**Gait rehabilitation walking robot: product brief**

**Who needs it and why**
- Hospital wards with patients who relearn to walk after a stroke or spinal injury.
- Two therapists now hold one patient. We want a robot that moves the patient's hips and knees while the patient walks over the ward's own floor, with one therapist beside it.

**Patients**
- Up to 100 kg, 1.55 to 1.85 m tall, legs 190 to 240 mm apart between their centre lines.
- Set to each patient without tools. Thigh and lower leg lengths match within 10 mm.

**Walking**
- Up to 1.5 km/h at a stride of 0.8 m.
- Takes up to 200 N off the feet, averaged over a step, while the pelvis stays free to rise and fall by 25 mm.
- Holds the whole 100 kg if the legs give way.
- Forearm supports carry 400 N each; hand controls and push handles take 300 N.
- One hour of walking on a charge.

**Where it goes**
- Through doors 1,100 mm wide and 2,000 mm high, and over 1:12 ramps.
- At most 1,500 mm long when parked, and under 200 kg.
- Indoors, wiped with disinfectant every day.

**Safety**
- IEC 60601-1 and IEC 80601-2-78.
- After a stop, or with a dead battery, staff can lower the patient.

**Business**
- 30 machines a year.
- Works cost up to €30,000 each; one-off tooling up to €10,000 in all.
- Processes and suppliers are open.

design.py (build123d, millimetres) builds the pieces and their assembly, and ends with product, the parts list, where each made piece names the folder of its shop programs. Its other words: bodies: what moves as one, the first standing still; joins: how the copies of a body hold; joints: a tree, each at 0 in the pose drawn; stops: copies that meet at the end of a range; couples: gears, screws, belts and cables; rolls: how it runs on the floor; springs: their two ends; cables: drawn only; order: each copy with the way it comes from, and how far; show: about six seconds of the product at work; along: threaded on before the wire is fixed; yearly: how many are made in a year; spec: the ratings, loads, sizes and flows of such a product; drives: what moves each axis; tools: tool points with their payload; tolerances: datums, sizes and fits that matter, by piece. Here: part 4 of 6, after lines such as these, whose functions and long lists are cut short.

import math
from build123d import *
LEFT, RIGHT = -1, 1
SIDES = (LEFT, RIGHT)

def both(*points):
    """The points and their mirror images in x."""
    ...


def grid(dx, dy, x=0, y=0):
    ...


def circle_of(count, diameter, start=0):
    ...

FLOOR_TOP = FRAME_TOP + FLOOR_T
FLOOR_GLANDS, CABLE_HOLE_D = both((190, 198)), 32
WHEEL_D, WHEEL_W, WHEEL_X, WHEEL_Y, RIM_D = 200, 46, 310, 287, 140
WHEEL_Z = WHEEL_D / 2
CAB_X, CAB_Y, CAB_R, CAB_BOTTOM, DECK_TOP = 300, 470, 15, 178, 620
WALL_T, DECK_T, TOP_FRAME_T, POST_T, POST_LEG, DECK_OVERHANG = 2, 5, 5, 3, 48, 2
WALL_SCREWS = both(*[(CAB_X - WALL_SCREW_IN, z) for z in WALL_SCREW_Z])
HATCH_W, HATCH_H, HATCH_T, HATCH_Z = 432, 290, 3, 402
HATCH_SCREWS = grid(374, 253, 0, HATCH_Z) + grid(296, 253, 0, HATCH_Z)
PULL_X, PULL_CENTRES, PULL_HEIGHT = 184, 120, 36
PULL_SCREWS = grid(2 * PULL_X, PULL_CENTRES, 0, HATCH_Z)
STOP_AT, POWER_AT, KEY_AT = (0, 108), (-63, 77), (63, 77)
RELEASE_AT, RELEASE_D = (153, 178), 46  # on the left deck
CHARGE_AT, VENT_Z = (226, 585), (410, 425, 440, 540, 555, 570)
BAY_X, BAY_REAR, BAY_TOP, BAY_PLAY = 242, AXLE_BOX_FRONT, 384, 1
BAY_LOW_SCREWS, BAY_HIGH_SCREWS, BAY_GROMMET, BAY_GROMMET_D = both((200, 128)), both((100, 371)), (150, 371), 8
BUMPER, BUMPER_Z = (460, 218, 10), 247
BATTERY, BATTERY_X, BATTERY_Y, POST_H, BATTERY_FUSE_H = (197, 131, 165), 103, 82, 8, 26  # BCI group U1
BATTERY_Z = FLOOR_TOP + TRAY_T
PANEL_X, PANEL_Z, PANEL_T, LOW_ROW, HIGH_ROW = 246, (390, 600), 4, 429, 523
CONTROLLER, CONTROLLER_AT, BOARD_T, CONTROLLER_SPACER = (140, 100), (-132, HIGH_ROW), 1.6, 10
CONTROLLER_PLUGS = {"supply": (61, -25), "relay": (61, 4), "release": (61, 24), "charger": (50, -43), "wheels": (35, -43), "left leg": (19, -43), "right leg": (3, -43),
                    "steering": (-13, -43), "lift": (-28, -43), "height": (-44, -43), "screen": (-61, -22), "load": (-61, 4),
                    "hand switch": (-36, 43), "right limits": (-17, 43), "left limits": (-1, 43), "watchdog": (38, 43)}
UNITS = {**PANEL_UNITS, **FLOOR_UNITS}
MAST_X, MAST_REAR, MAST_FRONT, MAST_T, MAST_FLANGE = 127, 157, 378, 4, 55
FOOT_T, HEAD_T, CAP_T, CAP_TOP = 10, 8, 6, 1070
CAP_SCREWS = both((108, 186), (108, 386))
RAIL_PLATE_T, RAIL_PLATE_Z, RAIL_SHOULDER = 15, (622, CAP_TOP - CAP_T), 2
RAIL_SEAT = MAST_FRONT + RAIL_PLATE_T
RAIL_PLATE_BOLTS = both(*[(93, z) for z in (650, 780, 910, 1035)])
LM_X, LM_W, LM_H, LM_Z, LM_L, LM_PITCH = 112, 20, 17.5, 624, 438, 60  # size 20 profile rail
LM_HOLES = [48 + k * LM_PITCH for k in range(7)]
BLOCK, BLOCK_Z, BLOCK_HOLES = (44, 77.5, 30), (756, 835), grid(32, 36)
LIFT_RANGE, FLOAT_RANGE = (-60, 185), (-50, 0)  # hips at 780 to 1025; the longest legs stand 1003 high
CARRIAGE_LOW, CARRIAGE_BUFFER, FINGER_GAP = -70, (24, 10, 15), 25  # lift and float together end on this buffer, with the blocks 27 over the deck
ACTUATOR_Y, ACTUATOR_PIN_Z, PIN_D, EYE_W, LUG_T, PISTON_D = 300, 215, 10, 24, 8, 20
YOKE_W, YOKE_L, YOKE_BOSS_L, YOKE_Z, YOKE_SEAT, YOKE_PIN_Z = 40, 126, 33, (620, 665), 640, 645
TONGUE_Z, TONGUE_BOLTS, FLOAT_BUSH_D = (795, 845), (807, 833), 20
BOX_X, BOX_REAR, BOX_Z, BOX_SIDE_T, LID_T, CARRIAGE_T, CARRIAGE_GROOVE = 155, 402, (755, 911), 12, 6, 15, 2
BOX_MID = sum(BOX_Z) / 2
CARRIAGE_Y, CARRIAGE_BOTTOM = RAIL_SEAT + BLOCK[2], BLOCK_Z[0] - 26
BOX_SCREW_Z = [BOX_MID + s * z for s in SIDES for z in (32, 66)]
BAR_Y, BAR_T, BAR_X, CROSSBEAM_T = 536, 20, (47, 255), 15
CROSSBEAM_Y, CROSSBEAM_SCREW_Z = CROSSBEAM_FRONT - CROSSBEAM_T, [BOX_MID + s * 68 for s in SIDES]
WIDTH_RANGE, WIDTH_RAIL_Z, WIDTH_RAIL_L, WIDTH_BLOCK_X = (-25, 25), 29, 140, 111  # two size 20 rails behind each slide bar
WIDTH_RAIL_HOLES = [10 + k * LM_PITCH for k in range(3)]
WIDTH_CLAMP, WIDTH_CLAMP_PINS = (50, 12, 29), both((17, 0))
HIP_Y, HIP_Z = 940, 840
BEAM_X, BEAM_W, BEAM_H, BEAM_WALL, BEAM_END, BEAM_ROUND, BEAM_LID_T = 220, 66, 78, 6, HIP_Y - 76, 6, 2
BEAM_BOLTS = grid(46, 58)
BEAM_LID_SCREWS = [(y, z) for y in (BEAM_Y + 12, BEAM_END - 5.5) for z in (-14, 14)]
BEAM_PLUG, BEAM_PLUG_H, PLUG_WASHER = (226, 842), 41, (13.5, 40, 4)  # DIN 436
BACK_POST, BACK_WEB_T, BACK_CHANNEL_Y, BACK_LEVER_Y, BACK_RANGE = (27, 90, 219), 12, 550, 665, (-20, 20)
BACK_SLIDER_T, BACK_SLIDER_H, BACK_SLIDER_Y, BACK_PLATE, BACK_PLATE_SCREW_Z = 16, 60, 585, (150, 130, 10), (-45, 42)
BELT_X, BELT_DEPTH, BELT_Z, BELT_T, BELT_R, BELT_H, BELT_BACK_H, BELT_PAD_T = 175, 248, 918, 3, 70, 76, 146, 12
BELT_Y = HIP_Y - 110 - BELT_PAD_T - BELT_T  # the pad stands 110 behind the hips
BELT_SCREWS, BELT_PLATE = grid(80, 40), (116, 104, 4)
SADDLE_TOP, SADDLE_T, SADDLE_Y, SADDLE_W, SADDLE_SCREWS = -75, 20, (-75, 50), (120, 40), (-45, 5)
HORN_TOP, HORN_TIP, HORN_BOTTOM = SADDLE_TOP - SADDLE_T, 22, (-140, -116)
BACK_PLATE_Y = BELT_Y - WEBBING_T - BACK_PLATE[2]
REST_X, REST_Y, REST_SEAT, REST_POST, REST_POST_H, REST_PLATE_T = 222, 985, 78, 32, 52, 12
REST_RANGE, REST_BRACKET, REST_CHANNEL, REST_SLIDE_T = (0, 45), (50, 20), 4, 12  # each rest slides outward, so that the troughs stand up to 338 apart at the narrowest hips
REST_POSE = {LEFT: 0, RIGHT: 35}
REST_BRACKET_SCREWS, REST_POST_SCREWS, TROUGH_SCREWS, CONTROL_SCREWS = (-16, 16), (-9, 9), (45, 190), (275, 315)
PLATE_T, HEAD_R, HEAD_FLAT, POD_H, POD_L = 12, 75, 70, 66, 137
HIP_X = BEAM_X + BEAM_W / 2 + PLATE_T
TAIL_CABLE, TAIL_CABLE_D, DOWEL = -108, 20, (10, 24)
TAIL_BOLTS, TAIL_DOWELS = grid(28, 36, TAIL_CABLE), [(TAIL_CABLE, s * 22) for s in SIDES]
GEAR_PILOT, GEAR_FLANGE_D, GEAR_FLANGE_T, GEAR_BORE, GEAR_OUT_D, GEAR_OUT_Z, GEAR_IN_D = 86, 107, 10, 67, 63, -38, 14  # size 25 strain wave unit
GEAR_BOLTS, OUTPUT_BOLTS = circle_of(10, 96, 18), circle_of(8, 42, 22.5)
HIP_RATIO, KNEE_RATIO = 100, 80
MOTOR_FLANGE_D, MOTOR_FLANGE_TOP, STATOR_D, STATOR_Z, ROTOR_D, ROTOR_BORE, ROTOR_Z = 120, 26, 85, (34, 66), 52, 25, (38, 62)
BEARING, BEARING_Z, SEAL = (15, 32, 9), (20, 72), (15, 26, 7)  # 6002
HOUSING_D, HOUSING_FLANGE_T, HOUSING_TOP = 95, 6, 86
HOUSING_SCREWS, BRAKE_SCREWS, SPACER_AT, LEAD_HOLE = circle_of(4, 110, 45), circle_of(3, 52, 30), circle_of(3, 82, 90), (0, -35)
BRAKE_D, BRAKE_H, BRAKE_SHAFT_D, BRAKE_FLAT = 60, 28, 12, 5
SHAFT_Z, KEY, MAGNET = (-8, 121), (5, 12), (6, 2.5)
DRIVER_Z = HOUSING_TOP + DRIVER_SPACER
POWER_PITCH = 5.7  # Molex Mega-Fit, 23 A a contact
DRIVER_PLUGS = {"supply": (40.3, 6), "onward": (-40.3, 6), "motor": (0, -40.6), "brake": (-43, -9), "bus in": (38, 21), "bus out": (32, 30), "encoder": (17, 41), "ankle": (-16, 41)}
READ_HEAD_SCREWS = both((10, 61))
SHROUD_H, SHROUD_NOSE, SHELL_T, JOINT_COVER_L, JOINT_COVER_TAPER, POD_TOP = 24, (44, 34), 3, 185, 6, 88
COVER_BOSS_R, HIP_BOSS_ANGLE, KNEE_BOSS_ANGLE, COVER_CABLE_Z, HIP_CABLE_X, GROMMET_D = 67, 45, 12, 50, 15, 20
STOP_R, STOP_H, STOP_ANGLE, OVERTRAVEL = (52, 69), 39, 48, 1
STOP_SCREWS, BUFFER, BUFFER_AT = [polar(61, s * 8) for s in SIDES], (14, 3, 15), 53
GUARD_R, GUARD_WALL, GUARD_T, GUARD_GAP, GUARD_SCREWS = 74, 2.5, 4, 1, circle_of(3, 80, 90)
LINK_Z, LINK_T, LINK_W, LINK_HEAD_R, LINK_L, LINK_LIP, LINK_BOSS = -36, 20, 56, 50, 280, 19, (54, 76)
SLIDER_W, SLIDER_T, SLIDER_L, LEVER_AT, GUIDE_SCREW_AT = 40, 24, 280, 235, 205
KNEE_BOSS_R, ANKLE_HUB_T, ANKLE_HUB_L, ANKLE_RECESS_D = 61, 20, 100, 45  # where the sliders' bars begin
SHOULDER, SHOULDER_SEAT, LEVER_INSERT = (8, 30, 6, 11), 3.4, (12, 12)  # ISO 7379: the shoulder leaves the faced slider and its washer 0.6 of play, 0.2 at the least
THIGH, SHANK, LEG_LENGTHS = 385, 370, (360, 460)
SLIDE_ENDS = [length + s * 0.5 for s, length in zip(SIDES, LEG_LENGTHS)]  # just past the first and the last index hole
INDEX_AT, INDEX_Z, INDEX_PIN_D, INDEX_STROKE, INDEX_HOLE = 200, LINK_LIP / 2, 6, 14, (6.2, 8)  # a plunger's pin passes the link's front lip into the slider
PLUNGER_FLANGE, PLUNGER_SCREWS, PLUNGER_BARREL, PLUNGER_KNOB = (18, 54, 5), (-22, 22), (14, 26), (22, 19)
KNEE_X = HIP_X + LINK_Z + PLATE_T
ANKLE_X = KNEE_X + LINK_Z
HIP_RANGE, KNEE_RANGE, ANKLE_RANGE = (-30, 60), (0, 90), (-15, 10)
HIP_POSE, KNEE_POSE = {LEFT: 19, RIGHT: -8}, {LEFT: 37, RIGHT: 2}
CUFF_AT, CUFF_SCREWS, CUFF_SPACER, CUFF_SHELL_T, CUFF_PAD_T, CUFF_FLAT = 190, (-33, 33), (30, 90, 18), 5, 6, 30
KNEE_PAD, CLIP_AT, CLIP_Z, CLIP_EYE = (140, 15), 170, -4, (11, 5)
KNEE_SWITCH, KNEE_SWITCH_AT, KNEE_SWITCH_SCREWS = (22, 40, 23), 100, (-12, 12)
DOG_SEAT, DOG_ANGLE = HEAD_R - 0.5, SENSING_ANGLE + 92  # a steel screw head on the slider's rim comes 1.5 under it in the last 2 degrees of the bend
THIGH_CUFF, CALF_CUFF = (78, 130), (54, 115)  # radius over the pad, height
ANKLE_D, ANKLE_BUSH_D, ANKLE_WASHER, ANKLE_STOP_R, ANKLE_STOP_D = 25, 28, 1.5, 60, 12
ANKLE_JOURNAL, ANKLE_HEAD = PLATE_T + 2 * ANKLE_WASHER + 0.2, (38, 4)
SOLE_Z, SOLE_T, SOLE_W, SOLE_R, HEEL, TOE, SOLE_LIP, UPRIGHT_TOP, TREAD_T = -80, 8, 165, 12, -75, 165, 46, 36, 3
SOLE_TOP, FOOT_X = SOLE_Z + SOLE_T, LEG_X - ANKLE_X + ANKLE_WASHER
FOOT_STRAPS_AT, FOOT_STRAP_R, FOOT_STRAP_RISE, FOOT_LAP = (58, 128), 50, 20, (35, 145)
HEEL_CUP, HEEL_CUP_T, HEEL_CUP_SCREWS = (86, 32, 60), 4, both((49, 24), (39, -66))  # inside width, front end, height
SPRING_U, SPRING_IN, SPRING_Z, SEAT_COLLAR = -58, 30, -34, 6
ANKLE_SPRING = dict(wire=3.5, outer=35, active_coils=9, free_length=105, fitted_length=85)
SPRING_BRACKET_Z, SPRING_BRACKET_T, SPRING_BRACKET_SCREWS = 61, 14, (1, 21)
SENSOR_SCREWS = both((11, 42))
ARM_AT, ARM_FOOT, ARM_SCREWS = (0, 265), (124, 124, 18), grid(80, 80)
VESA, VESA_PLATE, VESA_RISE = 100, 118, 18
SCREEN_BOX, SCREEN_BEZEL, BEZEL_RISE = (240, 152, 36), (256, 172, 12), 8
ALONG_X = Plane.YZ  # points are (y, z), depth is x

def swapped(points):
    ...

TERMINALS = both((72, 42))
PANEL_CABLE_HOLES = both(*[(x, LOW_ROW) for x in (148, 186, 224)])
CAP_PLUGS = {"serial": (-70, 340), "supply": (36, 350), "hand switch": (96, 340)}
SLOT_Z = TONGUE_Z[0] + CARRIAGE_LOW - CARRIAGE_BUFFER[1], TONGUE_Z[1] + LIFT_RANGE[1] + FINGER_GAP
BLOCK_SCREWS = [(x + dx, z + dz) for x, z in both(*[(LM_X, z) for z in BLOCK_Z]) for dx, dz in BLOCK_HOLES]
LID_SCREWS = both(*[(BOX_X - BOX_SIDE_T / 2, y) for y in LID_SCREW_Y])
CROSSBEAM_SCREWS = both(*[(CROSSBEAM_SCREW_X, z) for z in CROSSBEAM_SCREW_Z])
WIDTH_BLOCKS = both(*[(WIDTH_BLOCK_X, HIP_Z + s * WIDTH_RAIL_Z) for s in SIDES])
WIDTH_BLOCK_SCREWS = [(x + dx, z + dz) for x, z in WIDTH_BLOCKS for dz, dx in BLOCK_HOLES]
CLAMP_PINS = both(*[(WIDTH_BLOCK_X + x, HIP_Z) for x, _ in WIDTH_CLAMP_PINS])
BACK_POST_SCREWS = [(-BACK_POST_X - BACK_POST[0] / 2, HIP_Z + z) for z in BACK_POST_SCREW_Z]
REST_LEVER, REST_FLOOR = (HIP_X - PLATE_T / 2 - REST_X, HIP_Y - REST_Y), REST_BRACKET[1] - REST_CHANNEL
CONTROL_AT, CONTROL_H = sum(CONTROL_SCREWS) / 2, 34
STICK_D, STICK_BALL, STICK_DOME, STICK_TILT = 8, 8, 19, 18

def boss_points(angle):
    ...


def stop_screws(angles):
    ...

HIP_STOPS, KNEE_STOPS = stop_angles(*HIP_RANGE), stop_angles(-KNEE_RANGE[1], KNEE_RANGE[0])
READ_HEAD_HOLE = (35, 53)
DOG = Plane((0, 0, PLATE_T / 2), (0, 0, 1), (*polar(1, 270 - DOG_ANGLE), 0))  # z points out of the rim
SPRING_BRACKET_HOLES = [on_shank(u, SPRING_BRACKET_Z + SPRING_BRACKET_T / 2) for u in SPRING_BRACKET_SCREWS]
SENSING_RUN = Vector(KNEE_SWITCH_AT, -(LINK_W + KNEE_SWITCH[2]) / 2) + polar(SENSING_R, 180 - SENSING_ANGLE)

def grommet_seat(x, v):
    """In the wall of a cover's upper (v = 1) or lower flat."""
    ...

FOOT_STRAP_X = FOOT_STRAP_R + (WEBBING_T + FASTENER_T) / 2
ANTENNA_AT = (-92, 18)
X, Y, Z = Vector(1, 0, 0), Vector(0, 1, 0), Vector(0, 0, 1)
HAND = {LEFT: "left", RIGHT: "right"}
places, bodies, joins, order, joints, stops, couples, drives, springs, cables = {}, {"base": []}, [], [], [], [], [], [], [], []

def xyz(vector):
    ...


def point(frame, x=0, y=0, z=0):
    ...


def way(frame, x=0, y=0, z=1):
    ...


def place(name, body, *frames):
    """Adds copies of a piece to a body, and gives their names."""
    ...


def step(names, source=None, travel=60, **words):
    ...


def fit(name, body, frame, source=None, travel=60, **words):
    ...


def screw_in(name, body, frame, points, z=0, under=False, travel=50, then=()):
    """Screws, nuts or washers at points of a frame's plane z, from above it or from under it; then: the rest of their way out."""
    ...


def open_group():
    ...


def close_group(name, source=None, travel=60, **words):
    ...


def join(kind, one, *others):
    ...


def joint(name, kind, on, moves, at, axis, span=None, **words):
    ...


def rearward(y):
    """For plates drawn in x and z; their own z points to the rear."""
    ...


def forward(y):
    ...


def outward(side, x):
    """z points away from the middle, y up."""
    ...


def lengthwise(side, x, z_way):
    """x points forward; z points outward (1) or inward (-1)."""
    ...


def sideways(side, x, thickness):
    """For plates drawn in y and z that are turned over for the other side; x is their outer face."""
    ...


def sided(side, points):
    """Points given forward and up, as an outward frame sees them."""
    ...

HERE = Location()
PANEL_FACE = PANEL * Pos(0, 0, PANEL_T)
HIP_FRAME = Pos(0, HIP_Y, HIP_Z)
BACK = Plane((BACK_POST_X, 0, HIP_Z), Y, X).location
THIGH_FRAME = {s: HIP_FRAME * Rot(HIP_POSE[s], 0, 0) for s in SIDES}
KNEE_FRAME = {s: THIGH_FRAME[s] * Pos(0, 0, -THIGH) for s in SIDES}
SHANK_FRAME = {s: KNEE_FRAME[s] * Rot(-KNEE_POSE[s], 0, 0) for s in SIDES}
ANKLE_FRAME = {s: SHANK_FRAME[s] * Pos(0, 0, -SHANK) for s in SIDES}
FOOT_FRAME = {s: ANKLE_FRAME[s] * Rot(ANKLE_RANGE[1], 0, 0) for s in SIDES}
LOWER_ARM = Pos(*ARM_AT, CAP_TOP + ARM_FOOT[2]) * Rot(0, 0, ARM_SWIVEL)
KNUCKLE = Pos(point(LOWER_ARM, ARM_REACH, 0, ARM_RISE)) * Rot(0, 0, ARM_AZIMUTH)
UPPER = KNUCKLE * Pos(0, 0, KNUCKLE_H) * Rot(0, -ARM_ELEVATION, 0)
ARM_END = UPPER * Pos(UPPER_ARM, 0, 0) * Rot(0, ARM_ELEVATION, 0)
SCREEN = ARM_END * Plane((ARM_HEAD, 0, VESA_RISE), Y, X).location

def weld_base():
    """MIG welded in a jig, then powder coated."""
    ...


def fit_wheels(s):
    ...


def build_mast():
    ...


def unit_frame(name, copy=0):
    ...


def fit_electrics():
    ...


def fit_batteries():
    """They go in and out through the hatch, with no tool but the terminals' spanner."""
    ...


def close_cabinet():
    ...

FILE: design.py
def build_carriage():
    plate = fit("Rail plate", "base", forward(MAST_FRONT), Y, 80)
    join("glue", plate, fit("Carriage buffer", "base", forward(MAST_FRONT) * Pos(0, SLOT_Z[0] + CARRIAGE_BUFFER[1] / 2, RAIL_PLATE_T / 2), Y, 30))
    screw_in("Rail plate screw", "base", forward(MAST_FRONT), RAIL_PLATE_BOLTS, 8)
    seat = forward(RAIL_SEAT)
    for s in SIDES:
        fit("Profile rail", "base", seat * Pos(s * LM_X, LM_Z), Y, 40)
        screw_in("Rail screw", "base", seat, [(s * LM_X, LM_Z + z) for z in LM_HOLES], 9)
        for z in BLOCK_Z:
            fit("Rail block", "carriage", seat * Pos(s * LM_X, z), Z, 340)
    face = forward(CARRIAGE_Y)
    fit("Carriage plate", "carriage", face, Y, 40)
    screw_in("Block screw", "carriage", face, BLOCK_SCREWS, CARRIAGE_T)
    screw_in("Tongue screw", "carriage", face, [(0, z) for z in TONGUE_BOLTS], CARRIAGE_T)
    for s in SIDES:
        fit("Box side", "carriage", Pos(0, 0, BOX_MID) * lengthwise(s, BOX_X, -1), X * s, 40)
        screw_in("Box side screw", "carriage", outward(s, BOX_X), sided(s, [(CARRIAGE_Y + CARRIAGE_T / 2, z) for z in BOX_SCREW_Z]))
    face = forward(CROSSBEAM_Y)
    open_group()
    beam = fit("Crossbeam", "carriage", face)
    join("press", beam, *screw_in("Clamp pin", "carriage", face, CLAMP_PINS, 3))
    step(place("Width block", "carriage", *[rearward(BAR_Y) * Pos(x, z) * Rot(0, 0, 90) for x, z in WIDTH_BLOCKS]), Y, 30)
    screw_in("Block screw", "carriage", face, WIDTH_BLOCK_SCREWS, under=True)
    screw_in("Width clamp", "carriage", forward(BAR_Y - WIDTH_CLAMP[2]), both((WIDTH_BLOCK_X, HIP_Z)))
    post = fit("Back post", "carriage", BACK, Y, 30)
    screw_in("Lever insert", "carriage", BACK, [(BACK_LEVER_Y, 0)], BACK_WEB_T - LEVER_INSERT[1], travel=35)
    screw_in("Back post screw", "carriage", face, BACK_POST_SCREWS, under=True)
    close_group("crossbeam", Y, 80)
    screw_in("Crossbeam screw", "carriage", face, CROSSBEAM_SCREWS, CROSSBEAM_T)
    fit("Box lid", "carriage", Pos(0, 0, BOX_Z[1]), Y, 160)
    screw_in("Lid screw", "carriage", HERE, LID_SCREWS, BOX_Z[1] + LID_T)
    return post


def build_module(kind, s, fixed, moving, frame, turned_frame):
    """Reducer, motor, brake and driver on a joint plate; frame has z outward from the plate's face."""
    name, out, rotor = f"{HAND[s]} {kind.lower()}", X * s, f"{HAND[s]} {kind.lower()} rotor"
    inner, angles = frame * Pos(0, 0, -PLATE_T), HIP_STOPS if kind == "Hip" else KNEE_STOPS
    for end, angle in zip(SIDES, angles):
        seat = inner * Rot(0, 0, 90 + s * (angle - 90)) * Rot(180, 0, 0)
        open_group()
        stop = fit("Stop block", fixed, seat)
        face = seat * Rot(0, 0, s * end * STOP_ANGLE) * Pos(BUFFER_AT, -s * end * (LINK_W + BUFFER[1]) / 2, STOP_H - BUFFER[2] / 2)
        join("glue", stop, fit("Stop buffer", fixed, face, way(face, 0, s * end, 0), 10))
        close_group(stop.lower(), -out, 30)
        screw_in("Stop screw", fixed, frame, sided(s, stop_screws([angle])))
    case, cup = step(place(f"{kind} reducer", fixed, frame) + place(f"{kind} reducer output", moving, turned_frame), out, 50)
    open_group()
    flange = fit("Motor flange", fixed, frame)
    fit("Flange O-ring", fixed, frame * Pos(0, 0, 7.5), -out, 20)
    # The seal's bore is still empty: a sleeve through it backs the front inner ring, and an anvil the shaft, so that no press fit loads the balls.
    front = step(place("Bearing outer ring", fixed, frame * Pos(0, 0, BEARING_Z[0])) + place("Bearing inner ring", rotor, frame * Pos(0, 0, BEARING_Z[0])), out, 20)
    shaft = fit("Rotor shaft", rotor, frame, out, 50)
    magnets = fit(f"{kind} motor rotor", rotor, frame * Pos(0, 0, ROTOR_Z[0]), out, 100)
    rear = step(place("Bearing outer ring", fixed, frame * Pos(0, 0, BEARING_Z[1])) + place("Bearing inner ring", rotor, frame * Pos(0, 0, BEARING_Z[1])), out, 60)
    seal = fit("Shaft seal", fixed, frame * Pos(0, 0, GEAR_FLANGE_T), -out, 30)  # over a thimble that covers the keyway
    join("press", flange, front[0], seal)
    join("press", shaft, front[1], rear[1], fit("Shaft key", rotor, frame, way(frame, 1, 0, 0), 10))
    join("glue", shaft, magnets)
    generator = fit(f"{kind} wave generator", rotor, frame, -out, 30)
    screw_in("Shaft washer", rotor, frame, [(0, 0)], SHAFT_Z[0] - 0.5, under=True)
    screw_in("Shaft screw, thread lock", rotor, frame, [(0, 0)], SHAFT_Z[0] - 2.5, under=True)
    close_group(f"{name} input", out, 40)
    screw_in("Reducer screw", fixed, frame, GEAR_BOLTS, 20)
    fit("Wave washer", fixed, frame * Pos(0, 0, BEARING_Z[1] + BEARING[2]), out, 50)
    open_group()
    housing = fit("Motor housing", fixed, frame)
    stator = fit(f"{kind} motor stator", fixed, frame, -out, 60)
    join("glue", housing, stator)
    close_group(f"{name} stator", out, 110)
    screw_in("Housing screw", fixed, frame, HOUSING_SCREWS, MOTOR_FLANGE_TOP + HOUSING_FLANGE_T)
    end = frame * Pos(0, 0, HOUSING_TOP)
    step(place("Brake", fixed, end) + place("Brake disc", rotor, end), out, 50)
    screw_in("Brake screw", fixed, end, BRAKE_SCREWS, BRAKE_H)
    join("glue", shaft, fit("Encoder magnet", rotor, frame * Pos(0, 0, SHAFT_Z[1]), out, 20))  # magnetised across, and centred by a sleeve while the glue sets
    screw_in("Driver spacer", fixed, end, SPACER_AT)
    fit("Driver board", fixed, frame * Pos(0, 0, DRIVER_Z), out, 30)
    screw_in("Board screw", fixed, frame, SPACER_AT, DRIVER_Z + BOARD_T)

    fit("Encoder read head", fixed, inner, -out, 40)
    screw_in("Read head screw", fixed, inner, READ_HEAD_SCREWS, -8, under=True)

    hip = kind == "Hip"
    bosses = boss_points(HIP_BOSS_ANGLE if hip else KNEE_BOSS_ANGLE)
    fit(f"{kind} shroud", fixed, frame * Rot(0, 0, (90 - 90 * s) * hip), out, 150)
    open_group()
    cover = fit(f"Hip cover {HAND[s]}" if hip else "Knee cover", fixed, frame)
    for seat in [grommet_seat(k * HIP_CABLE_X, -1) for k in SIDES] if hip else [grommet_seat(0, 1)]:
        fit("Grommet", fixed, frame * seat.location, way(frame * seat.location), 15)
    join("press", cover, *screw_in("Cover insert", fixed, frame, bosses, SHROUD_H, under=True, travel=15))
    close_group(f"{name} cover", out, 130)
    screw_in("Cover screw", fixed, inner, bosses, under=True, travel=90)

    # The driver gives 16 A for good and 30 A at peak, and the gear passes 70%: the hip's winding is slow and strong, the knee's fast.
    # Walking keeps the heels clear of the cart at every leg length. Beyond that, with the hip far back and the knee bent, the controller limits both by the
    # legs' length as entered, which it checks against the lift's height and load; if a heel still reaches the bumper, the safety relay cuts the drives.
    ratio, pose = (HIP_RATIO, HIP_POSE[s]) if hip else (KNEE_RATIO, KNEE_POSE[s])
    joint(name, "hinge", fixed, moving, point(frame, z=GEAR_OUT_Z / 2), X if hip else -X, [a - pose for a in (HIP_RANGE if hip else KNEE_RANGE)])
    joint(rotor, "hinge", fixed, rotor, point(frame, z=sum(ROTOR_Z) / 2), X if hip else -X)
    couples.append({"follows": rotor, "drive": name, "ratio": -ratio, "between": [generator, cup], "unit": True})
    drives.append({"joint": name, "by": [stator, magnets], "brake": True, **({"rated": 87, "peak": 200, "speed": 115} if hip else {"rated": 45, "peak": 84, "speed": 315})})


def clip_seat(s):
    """On the rear edge of the shank's link; x points outward."""
    return SHANK_FRAME[s] * Plane((s * (ANKLE_X + CLIP_Z), -LINK_W / 2, -CLIP_AT), X * s, -Y).location


def switch_seat(s):
    return clip_seat(s) * Pos(-CLIP_Z - LINK_T / 2, s * (CLIP_AT - KNEE_SWITCH_AT))


def hang_link(s, body, frame, cuff, radius):
    """A leg link with its encoder ring, guard and cuff, on a reducer's output."""
    link, inward = frame * Pos(0, 0, LINK_Z), X * -s
    open_group()
    bar = fit("Leg link", body, link)
    screw_in("Lever insert", body, link, [(0, -LEVER_AT)], -LEVER_INSERT[1], travel=30)
    join("glue", bar, fit("Encoder ring", body, link, -inward, 20))
    spacer = link * Pos(0, -CUFF_AT, -LINK_T) * Rot(0, 180, 0)
    fit("Cuff spacer", body, spacer, inward, 20)
    middle = Plane(point(spacer, z=CUFF_SPACER[2] + CUFF_SHELL_T + radius), -inward, way(link, 0, -s, 0)).location
    open_group()
    strap = fit(f"{cuff} strap", body, middle)
    join("sew", strap, fit(f"{cuff} fastener", body, middle * Pos(0, -CUFF_FLAT / 2), way(middle), 60))
    shell = fit(f"{cuff} shell", body, middle, way(middle), 100)
    join("glue", shell, strap)
    close_group(f"{body} cuff", inward, 20)
    screw_in("Cuff screw", body, spacer, [(0, y) for y in CUFF_SCREWS], CUFF_SPACER[2] + CUFF_SHELL_T)
    close_group(f"{body} link", path=[xyz(inward * 42), [0, 600, 0]])
    screw_in("Link screw, thread lock", body, link, OUTPUT_BOLTS, 8.5 - LINK_T, under=True, travel=30)
    guard = fit("Joint guard", body, link, inward, 45)
    screw_in("Guard screw", body, link, GUARD_SCREWS, -LINK_T - GUARD_T, under=True, travel=20)
    if cuff == "Calf":
        join("glue", guard, *screw_in("Knee pad", body, link, [(0, 0)], -LINK_T - GUARD_T, under=True, travel=10))  # on hook and loop, so that it peels off the screws
        fit("Cable clip", body, clip_seat(s), way(clip_seat(s)), 20)
        screw_in("Clip screw, thread lock", body, clip_seat(s), [(0, 0)], 1.5, travel=20)
        seat = switch_seat(s)
        arm = seat * Pos(0, 0, KNEE_SWITCH[2] / 2) * Rot(math.degrees(math.atan2(SENSING_RUN.Y, s * SENSING_RUN.X)), 0, 0)
        step(place("Knee limit switch", body, seat) + place("Sensing arm", body, arm), way(seat), 30)
        screw_in("Knee switch screw", body, seat, [(0, y) for y in KNEE_SWITCH_SCREWS], KNEE_SWITCH[2], travel=35)
    return link, bar, middle, shell


def clamp_slider(s, name, body, sliding, link, bar, slider, length):
    """The index pin carries the load along the link; the lever holds the slider in its channel without play, and the shoulder screw guides."""
    face = link * Pos(0, 0, SLIDER_T)
    screw_in("Slider washer", body, face, [(0, -LEVER_AT), (0, -GUIDE_SCREW_AT)])
    guide = screw_in("Slider screw", body, face, [(0, -GUIDE_SCREW_AT)], SHOULDER[1] - SHOULDER_SEAT - SLIDER_T)[0]
    lever = screw_in("Link lever", body, face, [(0, -LEVER_AT)], 2)[0]
    index, seat = f"{name} index", link * Pos(s * LINK_W / 2, -INDEX_AT, INDEX_Z) * Rot(0, s * 90, 0)
    barrel, bolt = step(place("Index plunger", body, seat) + place("Index pin", index, seat), way(seat), 30)
    screw_in("Plunger screw, thread lock", body, seat, [(0, y) for y in PLUNGER_SCREWS], PLUNGER_FLANGE[2])
    joint(index, "slide", body, index, point(seat, z=PLUNGER_BARREL[1] / 2), way(seat), (0, INDEX_STROKE), holds_by="hand")  # it can't be parked open, and springs into the next hole
    stops.append({"joint": index, "at": 0, "between": [bolt, barrel]})
    span = [end - length for end in SLIDE_ENDS]
    joint(name, "slide", body, sliding, point(link, y=-LEVER_AT, z=SLIDER_T / 2), way(link, 0, -1, 0), span, holds_by=[bolt, slider], after={"lift": LIFT_RANGE[1], index: INDEX_STROKE})
    stops.extend({"joint": name, "at": at, "between": [slider, pin]} for at, pin in zip(span, (lever, guide)))

def build_foot(s, body):
    """The shank's slider with the ankle, the footboard and its toe-lift spring."""
    hand, foot, out = HAND[s], f"{HAND[s]} foot", X * s
    outer, inner = ANKLE_FRAME[s] * outward(s, ANKLE_X + PLATE_T), FOOT_FRAME[s] * outward(s, ANKLE_X)
    slider = fit(f"Shank slider {hand}", body, ANKLE_FRAME[s] * Pos(s * ANKLE_X, 0) * ALONG_X.location)
    join("press", slider, fit("Ankle bush", body, outer * Pos(0, 0, -PLATE_T), -out, 20))
    pin = fit("Ankle stop pin", body, outer * Pos(s * ANKLE_STOP_R, 0, -22), -out, 30)
    join("press", slider, pin)
    level = FOOT_FRAME[s] * Pos(s * ANKLE_X, 0, SPRING_BRACKET_Z + SPRING_BRACKET_T / 2)
    fit("Spring bracket", body, level * Rot(0, 90 + 90 * s, 0) * Pos(0, 0, -SPRING_BRACKET_T / 2), -out, 20)
    screw_in("Spring bracket screw", body, outer, sided(s, SPRING_BRACKET_HOLES))
    low = FOOT_FRAME[s] * Pos(s * (ANKLE_X - SPRING_IN), SPRING_U, SPRING_Z)
    high = low * Pos(0, 0, ANKLE_SPRING["fitted_length"])
    fit("Spring seat", body, high, way(low, z=-1), 60)
    screw_in("Seat nut", body, low, [(0, 0)], SPRING_BRACKET_Z + SPRING_BRACKET_T - SPRING_Z, travel=35)
    fit("Ankle washer", foot, inner * Pos(0, 0, -ANKLE_WASHER), -out, 20)
    sole = FOOT_FRAME[s] * Pos(s * (ANKLE_X - ANKLE_WASHER), 0, 0)
    board = fit(f"Footboard {hand}", foot, sole, -out, 20)
    fit("Ankle washer", foot, inner * Pos(0, 0, PLATE_T + 0.1), out, 20)
    axle = fit("Ankle pin", foot, inner * Pos(0, 0, -ANKLE_WASHER), out, 50)
    screw_in("Ankle screw washer", foot, inner, [(0, 0)], -ANKLE_WASHER - SOLE_T, under=True, travel=30)
    screw_in("Ankle screw, thread lock", foot, inner, [(0, 0)], -ANKLE_WASHER - SOLE_T - 2, under=True, travel=30)
    join("glue", axle, fit("Encoder magnet", foot, inner * Pos(0, 0, ANKLE_JOURNAL + ANKLE_HEAD[1] - ANKLE_WASHER), out, 20))
    fit("Heel post", foot, low, -out, 60)
    screw_in("Heel post screw", foot, low, [(0, 0)], SOLE_Z - SPRING_Z, under=True)
    coil = fit("Ankle spring", body, low, way(low, 0, -1, 0), 50)
    middle = sole * Pos(s * FOOT_X, 0, SOLE_TOP)
    open_group()
    join("press", fit("Heel cup", foot, middle), *screw_in("Cover insert", foot, middle, HEEL_CUP_SCREWS, under=True, travel=15))
    close_group(f"{hand} heel cup", -out, 120)
    screw_in("Heel cup screw", foot, middle, HEEL_CUP_SCREWS, -SOLE_T, under=True)
    for y in FOOT_STRAPS_AT:
        arch = middle * Pos(FOOT_STRAP_R - FOOT_STRAP_X, y, FOOT_STRAP_RISE) * Rot(90, 0, 0)
        strap = fit("Foot strap", foot, arch, in_place="threaded")
        join("glue", board, strap)
        join("sew", strap, fit("Foot fastener", foot, arch, way(arch, z=-1), 50))
    join("glue", board, fit("Tread", foot, middle * Pos(0, 0, -SOLE_T - TREAD_T), way(low, z=-1), 20))
    hub = outer * Pos(0, 0, ANKLE_HUB_T - PLATE_T)
    fit("Ankle sensor", body, hub, out, 20)
    screw_in("Sensor screw", body, hub, SENSOR_SCREWS, 4)
    span = ANKLE_RANGE[0] - ANKLE_RANGE[1], 0
    joint(f"{hand} ankle", "hinge", body, foot, point(outer, z=-PLATE_T / 2), X, span, after={"lift": LIFT_RANGE[1]})
    stops.extend({"joint": f"{hand} ankle", "at": at, "between": [board, pin]} for at in span)
    springs.append({"copy": coil, "from": [foot, xyz(low.position)], "to": [body, xyz(high.position)]})
    return slider


def fit_rest(s, pelvis):
    """A forearm trough on its slide; the left one carries the joystick."""
    hand, rest, ends = HAND[s], f"{HAND[s]} rest", [(0, y) for y in REST_POST_SCREWS]
    seat, post = Pos(s * (HIP_X - PLATE_T / 2), HIP_Y, HIP_Z + REST_SEAT), Pos(s * (REST_X + REST_POSE[s]), REST_Y, HIP_Z + REST_SEAT + REST_FLOOR)
    plate = post * Pos(0, 0, REST_SLIDE_T + REST_POST_H)
    bracket = fit("Rest bracket", pelvis, seat, Z, 20)
    screw_in("Lever insert", pelvis, seat, [(0, 0)], REST_FLOOR - LEVER_INSERT[1], travel=30)
    screw_in("Rest bracket screw", pelvis, seat, [(0, y) for y in REST_BRACKET_SCREWS], REST_FLOOR - 7, travel=35)
    open_group()
    slide = fit(f"Rest slide {hand}", rest, post)
    fit("Rest post", rest, post * Pos(0, 0, REST_SLIDE_T), Z, 20)
    screw_in("Rest post screw", rest, post, swapped(ends), under=True)
    fit("Rest plate", rest, plate, Z, 20)
    screw_in("Rest plate screw", rest, plate, ends, REST_PLATE_T)
    close_group(rest, Z, 40)
    screw_in("Width washer", pelvis, seat, [(0, 0)], REST_FLOOR + REST_SLIDE_T)
    lever = screw_in("Rest lever", pelvis, seat * Rot(0, 0, 180), [(0, 0)], REST_FLOOR + REST_SLIDE_T + 2)[0]
    span = [end - REST_POSE[s] for end in REST_RANGE]
    joint(f"{hand} rest width", "slide", pelvis, rest, point(seat, z=REST_FLOOR + REST_SLIDE_T / 2), X * s, span, holds_by=[bracket, slide])
    stops.extend({"joint": f"{hand} rest width", "at": at, "between": [slide, lever]} for at in span)
    fit("Forearm trough", rest, plate * Pos(0, 0, REST_PLATE_T), Z, 30)
    screw_in("Trough screw", rest, plate, [(0, y) for y in TROUGH_SCREWS], under=True, travel=25)
    if s == LEFT:
        box = plate * Pos(0, CONTROL_AT, REST_PLATE_T)
        step(place("Steering control", rest, box) + place("Steering knob", "steering knob", box * Pos(0, 0, CONTROL_H)), Z, 30)
        screw_in("Trough screw", rest, plate, [(0, y) for y in CONTROL_SCREWS], under=True, travel=25)
        joint("steering knob", "ball", rest, "steering knob", point(box, z=CONTROL_H), Z, (-STICK_TILT, STICK_TILT), holds_by="hand")  # it springs back to the middle, which stops the walk


def build_leg(s):
    hand, out = HAND[s], X * s
    pelvis, thigh, knee, shank, ankle = (f"{hand} {part}" for part in ("hip beam", "thigh", "lower thigh", "shank", "lower shank"))
    bar_frame, beam_frame = Plane((0, BAR_Y, HIP_Z), out, Y).location, Pos(0, 0, HIP_Z) * lengthwise(s, BEAM_X + BEAM_W / 2, -1)
    open_group()
    beam = fit("Hip beam", pelvis, beam_frame)
    bar = fit("Slide bar", pelvis, bar_frame, -Y, 30)
    screw_in("Beam screw", pelvis, bar_frame * Pos(BEAM_X, 0), BEAM_BOLTS, under=True)
    socket = screw_in("Guide socket", pelvis, bar_frame, [(BEAM_X, 0)], under=True)[0]
    fit("Beam lid", pelvis, beam_frame * Pos(0, 0, BEAM_W), -out, 20)
    screw_in("Beam lid screw", pelvis, beam_frame, BEAM_LID_SCREWS, BEAM_W + BEAM_LID_T)
    if s == LEFT:
        screw_in("Plug washer", pelvis, HERE, sided(s, [BEAM_PLUG]), HIP_Z + BEAM_H / 2)
    screw_in("Steering plug" if s == LEFT else "Blanking plug", pelvis, HERE, sided(s, [BEAM_PLUG]), HIP_Z + BEAM_H / 2 + PLUG_WASHER[2] * (s == LEFT))
    screw_in("Hip limit switch", pelvis, HERE, sided(s, [BEAM_PLUG]), HIP_Z - BEAM_H / 2, under=True)
    for z in SIDES:
        rail = Plane((s * BAR_X[0], BAR_Y, HIP_Z + z * WIDTH_RAIL_Z), Z * -s, -Y).location
        fit("Width rail", pelvis, rail, -Y, 20)
        screw_in("Rail screw", pelvis, rail, [(0, y) for y in WIDTH_RAIL_HOLES], 9)
    close_group(pelvis, out, 130)
    screw_in("Width washer", "carriage", bar_frame, [(WIDTH_BLOCK_X, 0)], BAR_T)
    lever = screw_in("Width lever", "carriage", forward(BAR_Y + BAR_T + 2), [(-s * WIDTH_BLOCK_X, HIP_Z)])[0]
    joint(f"{hand} hip width", "slide", "carriage", pelvis, (s * WIDTH_BLOCK_X, BAR_Y - LM_H / 2, HIP_Z + WIDTH_RAIL_Z), out, WIDTH_RANGE, holds_by=[lever, bar])
    stops.extend({"joint": f"{hand} hip width", "at": at, "between": [bar, lever]} for at in WIDTH_RANGE)

    hip = HIP_FRAME * outward(s, HIP_X)
    join("press", beam, *screw_in("Hip dowel", pelvis, hip, sided(s, TAIL_DOWELS), -DOWEL[1]))
    fit("Hip plate", pelvis, HIP_FRAME * sideways(s, HIP_X, PLATE_T), out, 30)
    screw_in("Hip plate screw", pelvis, hip, sided(s, TAIL_BOLTS))
    build_module("Hip", s, pelvis, thigh, hip, THIGH_FRAME[s] * outward(s, HIP_X))
    link, bar, *thigh_cuff = hang_link(s, thigh, THIGH_FRAME[s] * outward(s, HIP_X), "Thigh", THIGH_CUFF[0])
    face = KNEE_FRAME[s] * Pos(s * (KNEE_X - PLATE_T), 0) * ALONG_X.location
    open_group()
    slider = fit(f"Thigh slider {hand}", knee, face)
    screw_in("Knee dog, thread lock", knee, face * Pos(0, 0, (s - 1) * PLATE_T / 2) * DOG.location, [(0, 0)], DOG_SEAT, travel=20)
    close_group(f"{hand} thigh slider", out, 30)
    clamp_slider(s, f"{hand} thigh length", thigh, knee, link, bar, slider, THIGH)
    build_module("Knee", s, knee, shank, KNEE_FRAME[s] * outward(s, KNEE_X), SHANK_FRAME[s] * outward(s, KNEE_X))
    link, bar, *calf_cuff = hang_link(s, shank, SHANK_FRAME[s] * outward(s, KNEE_X), "Calf", CALF_CUFF[0])
    open_group()
    slider = build_foot(s, ankle)
    close_group(f"{hand} foot", way(link, 0, -1, 0), 200)
    clamp_slider(s, f"{hand} shank length", shank, ankle, link, bar, slider, SHANK)
    fit_rest(s, pelvis)
    hose = fit(f"Cable guide {hand}", pelvis, HERE, in_place="threaded")
    join("clamp", hose, socket)
    return [("Thigh pad", thigh, *thigh_cuff), ("Calf pad", shank, *calf_cuff)]


def fit_screen():
    open_group()
    fit("Column cap", "base", Pos(0, 0, CAP_TOP - CAP_T))
    screw_in("Gland", "base", HERE, CAP_PLUGS.values(), CAP_TOP)
    chain = [("base", "Arm foot", Pos(*ARM_AT, CAP_TOP)), ("lower arm", "Lower arm", LOWER_ARM), ("arm knuckle", "Arm knuckle", KNUCKLE), ("upper arm", "Upper arm", UPPER), ("screen", "Arm head", ARM_END)]
    parts = step([place(name, body, frame)[0] for body, name, frame in chain], Z, 30)
    screw_in("Arm screw", "base", Pos(*ARM_AT, CAP_TOP - CAP_T), ARM_SCREWS, under=True)
    close_group("screen stand", Z, 40)
    screw_in("Cap screw", "base", HERE, CAP_SCREWS, CAP_TOP)
    level = way(KNUCKLE, 0, -1, 0)
    for k, (name, axis, span) in enumerate([("arm swivel", Z, (-90, 90)), ("arm elbow", Z, (-120, 120)), ("arm lift", level, (-30, 5)), ("screen tilt", level, (-15, 15))]):
        joint(name, "hinge", chain[k][0], chain[k + 1][0], chain[k + 1][2].position, axis, span, holds_by=parts[k:k + 2])
    fit("Panel computer", "screen", SCREEN, way(SCREEN), 30)
    screw_in("Screen screw, thread lock", "screen", SCREEN, grid(VESA, VESA), -3, under=True, travel=20)
    fit("Antenna", "screen", SCREEN * Pos(ANTENNA_AT[0], SCREEN_BOX[1] / 2, ANTENNA_AT[1]) * Rot(-90, 0, 0), Z, 20)


def fit_harness(post):
    """The back slider with saddle and belt."""
    plate, belt_frame = forward(BACK_PLATE_Y) * Pos(0, BELT_Z), Pos(0, BELT_Y, BELT_Z)
    slider = fit("Back slider", "back", BACK * Pos(0, 0, BACK_WEB_T), Y, 160)
    face = BACK * Pos(BACK_LEVER_Y, 0, BACK_WEB_T + BACK_SLIDER_T)
    screw_in("Width washer", "carriage", face, [(0, 0)])
    lever = screw_in("Back lever", "carriage", face, [(0, 0)], 2)[0]
    joint("back depth", "slide", "carriage", "back", (0, BACK_LEVER_Y, HIP_Z), Y, BACK_RANGE, holds_by=[post, slider])
    stops.extend({"joint": "back depth", "at": at, "between": [slider, lever]} for at in BACK_RANGE)
    fit("Saddle", "back", HIP_FRAME * Pos(0, 0, HORN_TOP), Z, 30)
    screw_in("Saddle screw, thread lock", "back", HIP_FRAME, [(0, y) for y in SADDLE_SCREWS], HORN_BOTTOM[1], under=True)
    fit("Back plate", "back", plate, Y, 20)
    screw_in("Back plate screw", "back", plate, [(0, z) for z in BACK_PLATE_SCREW_Z], BACK_PLATE[2])
    open_group()
    fit("Belt buckle", "back", forward(BELT_Y + BELT_DEPTH) * Pos(0, BELT_Z))
    belt = fit("Waist belt", "back", belt_frame, in_place="threaded")
    join("sew", belt, fit("Belt band", "back", belt_frame, -Y, 200))
    fit("Belt plate", "back", forward(BELT_Y + BELT_T) * Pos(0, BELT_Z), Z, 140)
    join("glue", belt, fit("Belt pad", "back", belt_frame, in_place="opened"))
    close_group("harness", Y, 300)
    screw_in("Belt screw, thread lock", "back", plate, BELT_SCREWS, under=True, travel=30)


def finish(cuffs):
    for name, body, frame, shell in cuffs:
        join("glue", shell, fit(name, body, frame, in_place="opened"))  # on hook and loop, to be washed
    fit_batteries()
    open_group()
    fit("Hatch", "base", rearward(0))
    step(place("Hatch pull", "base", *[rearward(-HATCH_T) * Pos(s * PULL_X, HATCH_Z) for s in SIDES]), -Y, 20)
    screw_in("Pull screw", "base", rearward(0), PULL_SCREWS, under=True)
    close_group("hatch", -Y, 30)
    screw_in("Hatch screw", "base", rearward(0), HATCH_SCREWS, HATCH_T)
    open_group()
    fit("Front wall", "base", forward(CAB_Y))
    screw_in("Charge socket", "base", forward(CAB_Y), [CHARGE_AT], WALL_T)
    screw_in("Switch nut", "base", forward(CAB_Y), [CHARGE_AT], under=True)
    close_group("front wall", path=[[0, 130, 0], [700, 0, 0]])
    screw_in("Wall screw", "base", forward(CAB_Y), WALL_SCREWS, WALL_T, travel=30)


weld_base()
build_mast()
for side in SIDES:
    fit_wheels(side)
fit_electrics()
close_cabinet()
back_post = build_carriage()
cuff_pads = build_leg(LEFT) + build_leg(RIGHT)
fit_harness(back_post)
fit_screen()
finish(cuff_pads)


# Supply rails
#   24 V battery, 35 Ah, 100 A fuse on its terminal, to the fuse block: charging socket (10 A fuse), and through 80 A and two contactors in series the bus bar.
#   24 V drive bus, 80 A: wheel drive (60 A fuse, two 10 mm2 leads), lift driver (10 A), left and right leg (35 A each, 2 x 4 mm2; the hip's driver passes it on to the knee's).
#     A leg takes 26 A at both rated loads; its plugs have two 23 A contacts for each pole and each phase.
#   24 V lowering, 10 A fuse, from the fuse block ahead of the contactors: the lift driver's emergency input, whose relay can only run the lift down. From there it also charges the reserve battery.
#   24 V keyed, 5 A fuse, from the fuse block through the key switch: converter, safety relay and contactor coils; it returns to the bus bar's minus.
#   24 V release, from the reserve battery, which passes the lowering feed on and takes over when that fails: through the key switch's second pole to the release button,
#     and by a 3 A fuse on the controller board to the hand switch. It takes the key and both hands, and no processor or contactor:
#     while the button is held, one key of the hand switch opens the legs' brakes, another the wheels' (each by the fourth core of its CAN leads), and "down" lowers the patient.
#     The controller senses these lines, and doesn't start the drives while one is live, or while the reserve battery's ready signal, which runs beside the release line, is off.
#   12 V, 5 A, from the converter: controller board and panel computer. Each board makes its own 5 V and 3.3 V.
# Drivers and inputs
#   Hip and knee motors: six phase leads from the joint's driver board. Brakes: its brake output; they close without power.
#   Motor encoders: on the driver's underside, over the magnet. Output encoders and ankle sensors: leads to the driver.
#   Wheel motors with their encoders and brakes: one hybrid cable each from the wheel drive. The drivers share a CAN bus with the controller.
#   Lift motor: lift driver; its potentiometer, the load pin, the joystick, "up" and "down", the safety relay's signal contact and the charger's inhibit contact: controller inputs.
#   Safety relay: its two channels run through the stop button, the heel bumper and the controller's watchdog relay. It drops both contactors and the precharge relay,
#     so all drives stop and all brakes close; the release then frees a leg that stands at its limit.
#   Watchdog relay: held only while the controller's heartbeat runs, which it stops if a driver drops out or strays from its path, and while both limit loops are closed.
#   Limit loops: each leg's hip and knee switch in series, on a lead of their own to the controller board; they switch the watchdog relay's coil with no processor between.
#   Power button: in the safety relay's own 24 V reset loop, in series with both mirror contacts; a signal contact lights it.
#     The first contactor closes at once, the precharge relay fills the bus through its resistor, and closes the second half a second later.
#   The knees use the hips' driver board, and leave its ankle plug empty.
#   On both boards, two plugs are alike only where their pin-outs are alike; all others differ in series or pin count.
# Leads are tied to a board spacer or to the electronics plate ahead of each plug; ties, lugs and terminal boots aren't drawn

def cable(d, *corners, finish="black rubber"):
    """Straights between corners (body, point, radius), joined by bends of three diameters at least."""
    points = [p for _, p, _ in corners]
    runs = [b - a for a, b in zip(points, points[1:])]
    wants = [0] + [max(radius, 3.1 * d) * math.tan(math.radians(a.get_angle(b)) / 2) for a, b, (*_, radius) in zip(runs, runs[1:], corners[1:])] + [0]
    shares = [min(1, run.length / max(a + b, 0.01)) for run, a, b in zip(runs, wants, wants[1:])]
    backs = [want * min(before, after) for want, before, after in zip(wants, [1] + shares, shares + [1])]
    through = []
    for k, run in enumerate(runs):
        along = run.normalized()
        start, end = points[k] + along * backs[k], points[k + 1] - along * backs[k + 1]
        if not through or (start - Vector(through[-1][1])).length > 1:
            through.append([corners[k][0], xyz(start), xyz(along)])
        if (end - start).length > 1:
            through.append([corners[k + 1][0], xyz(end), xyz(along)])
    cables.append({"d": d, "finish": finish, "through": through})


def on(body, frame, *points, radius=0):
    return [(body, point(frame, *p), radius) for p in points]


def hanging(body, frame, *points):
    return on(body, frame, *points, radius=55)


def base(*points):
    return on("base", HERE, *points)


def panel(*points):
    return on("base", PANEL_FACE, *points)


def terminal(name, dx, dy, high, copy=0):
    """Down from high onto a unit's terminal strip."""
    return on("base", unit_frame(name, copy), (dx, dy, high), (dx, dy, UNITS[name][1][2]))


def controller(plug, high):
    x, y = (a + b for a, b in zip(CONTROLLER_AT, CONTROLLER_PLUGS[plug]))
    return panel((x, y, high), (x, y, CONTROLLER_SPACER + BOARD_T))


INNER, MIDWAY, OUTER, PORT_Y = 0, 1, 2, BAY_REAR - 13


def port(side, which, dx, dz, high, rear=PORT_Y):
    """From rear, behind the electronics plate, through one of its cable holes."""
    x, z = PANEL_CABLE_HOLES[2 * which + (side == LEFT)]
    return base((-x - dx, rear, z + dz)) + panel((x + dx, z + dz, high))


def from_floor(name, dy, side, which, dx, dz, high):
    """Straight up from a unit on the floor plate, and through a cable hole."""
    x, y = UNITS[name][0][0]
    through = port(side, which, dx, dz, high, y + dy)
    return terminal(name, through[0][1].X - x, dy, high)[1:] + through


def wire_cabinet():
    top, (near, row), duct = BATTERY_Z + BATTERY[2] + POST_H, TERMINALS[1], LOW_ROW + 35
    inner, outer, y = BATTERY_X - near, BATTERY_X + near, BATTERY_Y + row
    cable(8, *base((-inner, y, top), (-inner, y, top + 28), (inner, y, top + 28), (inner, y, top)))
    for s, high, end, finish in ((LEFT, 62, terminal("Main fuse", 0, -28, 62), "red rubber"), (RIGHT, 54, terminal("Bus bar", -52, 0, 54), "black rubber")):
        cable(8, *base((s * outer, y, top + BATTERY_FUSE_H * (s == LEFT)), (s * outer, y, LOW_ROW - 7)), *port(s, INNER, 0, -7, high, 190), *end, finish=finish)
    for x0, x1 in ((177, 157.5), (102.5, 89.5)):
        cable(8, *panel((x0, HIGH_ROW + 20, 16), (x1, HIGH_ROW + 20, 16)), finish="red rubber")
    cable(8, *panel((38.5, HIGH_ROW - 35, 12), (38.5, LOW_ROW + 15, 12)), finish="red rubber")
    for x0, x1 in ((22.5, 34.5), (89.5, 102.5)):
        cable(5, *panel((x0, HIGH_ROW - 15, 20), (x1, HIGH_ROW - 15, 20)))
    cable(4, *terminal("Contactor", -14, -24, 84, 1)[::-1], *terminal("Precharge relay", 8, 14, 84), finish="red rubber")
    cable(4, *terminal("Contactor", 8, -24, 84)[::-1], *terminal("Precharge relay", -8, 14, 84))

    for k, finish in zip(SIDES, ("black rubber", "red rubber")):
        cable(7, *from_floor("Wheel drive", 26, LEFT, OUTER, 4 * k, 4 * k - 2, 72), *terminal("Bus bar", 52 + 5 * k, 4 * k - 2, 72), finish=finish)
    cable(3, *from_floor("Wheel drive", 16, LEFT, OUTER, -5, 8, 80), *controller("wheels", 80))
    for s, (x, y), dx, high in zip(SIDES, FLOOR_GLANDS, (15, 55), (100, 90)):
        start = terminal("Wheel drive", dx, -26, high)[::-1]
        turn, z = start[1][1].X, FLOOR_TOP + high
        cable(8, *start, *base(*[(turn, y, z)] * (s == RIGHT), (x, y, z), (x, y, WHEEL_Z), (x, WHEEL_Y - 40, WHEEL_Z)))

    cable(5, *from_floor("Lift driver", 24, RIGHT, OUTER, -4, -6, 66), *terminal("Bus bar", -20, -6, 66))
    cable(3, *from_floor("Lift driver", 14, RIGHT, OUTER, -2, 8, 30), *controller("lift", 30))
    cable(3, *from_floor("Lift driver", 4, RIGHT, OUTER, -8, 2, 76), *panel((-200, duct, 76), (165, duct, 76)), *terminal("Main fuse", -8, 28, 76), finish="red rubber")
    motor, end = ACTUATOR_Y - 60, ACTUATOR_PIN_Z + 205
    cable(5, *base((0, motor - 12, end), (0, motor - 12, 480), (110, 300, 480)), *terminal("Lift driver", 12, 22, 480 - FLOOR_TOP))
    cable(3, *base((0, motor + 14, end), (0, motor + 14, 470), (110, 318, 470), (141, 318, 470)), *port(RIGHT, INNER, 7, 7, 34, 318), *controller("height", 34))
    x = YOKE_W / 2 + 20
    cable(3, *base((x, ACTUATOR_Y, ACTUATOR_PIN_Z), (x + 22, ACTUATOR_Y, ACTUATOR_PIN_Z), (x + 22, 285, 300), (157, 285, 300)), *port(RIGHT, INNER, -9, 4, 40, 285), *panel((-200, duct, 40)), *controller("load", 40))

    cable(4, *from_floor("Converter", 30, RIGHT, INNER, -8, -2, 56), *terminal("Bus bar", -4, -6, 56))
    cable(4, *from_floor("Converter", 20, RIGHT, INNER, -3, 8, 60), *controller("supply", 60))
    cable(3, *from_floor("Converter", 30, RIGHT, INNER, 8, -2, 50), *panel((-14, LOW_ROW + 20, 50), (-14, HIGH_ROW - 45, 50)))
    cable(3, *controller("relay", 36)[::-1], *panel((-22.5, HIGH_ROW + 4, 36)))
    cable(4, *controller("watchdog", 84)[::-1], *terminal("Safety relay", -8, 32, 84))
    (x, z), y = BAY_GROMMET, BAY_REAR + WALL_T + 7.5
    cable(2.5, *base((x, y, BUMPER_Z + BUMPER[1] / 2), (x, y, z), (x, PORT_Y, z)), *port(RIGHT, INNER, -2, 2, 44), *panel((-4, LOW_ROW + 20, 44), (-4, HIGH_ROW - 45, 44)))

    def from_deck(at, below, dx, dz, high):
        x = -PANEL_CABLE_HOLES[1][0] - dx
        return base((*at, DECK_TOP - below), (*at, 520 + dz), (x, 130, 520 + dz), (x, 300, 520 + dz)) + port(LEFT, INNER, dx, dz, high, 300)

    (key_x, key_y), (x, y), end = KEY_AT, RELEASE_AT, DECK_TOP - 32
    cable(5, *from_deck(STOP_AT, DECK_T + 48, -7, 5, 40), *panel((8, LOW_ROW + 20, 40), (8, HIGH_ROW - 45, 40)))
    cable(4, *from_deck(POWER_AT, 32, 0, 10, 84), *terminal("Safety relay", 8, -32, 84))
    cable(4, *from_deck((key_x - 3, key_y), 32, 8, 3, 70), *terminal("Main fuse", 8, 28, 70), finish="red rubber")
    cable(4, *base((key_x + 3, key_y, end), (key_x + 3, key_y, 518), (140, 130, 518)), *terminal("Converter", -25, -16, 518 - FLOOR_TOP))
    cable(3, *base((key_x, key_y + 4, end), (key_x, key_y + 4, 550), (key_x, 142, 550), (3 - x, 142, 550), (3 - x, y, 550), (3 - x, y, end)), finish="red rubber")
    cable(3, *base((key_x, key_y - 5, end), (key_x, key_y - 5, 540), (240, key_y - 5, 540)), *terminal("Reserve battery", -8, 0, 540 - FLOOR_TOP), finish="red rubber")
    cable(4, *terminal("Lift driver", 20, -25, 54)[::-1], *on("base", unit_frame("Reserve battery"), (22, 16, 54)))
    cable(3, *base((-3 - x, y, end), (-3 - x, y, 550), (-3 - x, 250, 550), (-141, 270, 550), (-148, 315, 550)), *port(LEFT, INNER, 0, 2, 80, 315), *panel((-30, duct, 80)), *controller("release", 80))
    x, z, rear = *CHARGE_AT, CAB_Y + WALL_T - 32 - MAST_FRONT - PANEL_T
    cable(4, *panel((x + 4, z, rear), (x + 4, z, 20), (x + 4, HIGH_ROW + 20, 20), (213, HIGH_ROW + 20, 20)), finish="red rubber")
    cable(4, *panel((x - 2, z + 4, rear), (x - 2, z + 4, 44), (x - 2, duct, 44), (13, duct, 44)), *terminal("Bus bar", 36, -6, 44))
    cable(3, *panel((x - 2, z - 4, rear), (x - 2, z - 4, 46), (-82, z - 4, 46)), *controller("charger", 46))


def driver(body, frame, plug, high, dx=0, dy=0):
    """Down from high into a plug of a joint's driver board."""
    x, y = DRIVER_PLUGS[plug]
    return on(body, frame, (x + dx, y + dy, high), (x + dx, y + dy, DRIVER_Z + BOARD_T))


def wire_module(s, body, frame):
    """Each phase takes two 1.5 mm2 leads and two contacts."""
    leads = sorted(circle_of(6, 5))
    for k, (dx, dy) in enumerate(leads):
        (x, y), pin, row = (LEAD_HOLE[0] + dx, LEAD_HOLE[1] + dy), (k // 2 - 1) * POWER_PITCH, k % 2
        out, high = (pin + 2.5 * row, -58.3), 156 + 3 * row
        cable(2.4, *on(body, frame, (x, y, STATOR_Z[1] + 3), (x, y, 98), (*out, 116), (*out, high)), *driver(body, frame, "motor", high, pin, (row - 0.5) * POWER_PITCH), finish=("red rubber", "black rubber", "blue rubber")[k // 2])
    cable(2.5, *on(body, frame, (-BRAKE_D / 2 + 0.6, -6, 100), (-59, -9, 100), (-59, -9, 148)), *driver(body, frame, "brake", 148))
    x, y = sided(s, [READ_HEAD_HOLE])[0]
    cable(3, *on(body, frame, (s * 15, y, -18), (x, y, -18), (x, y, 118), (s * 34, 48, 150)), *driver(body, frame, "encoder", 150))
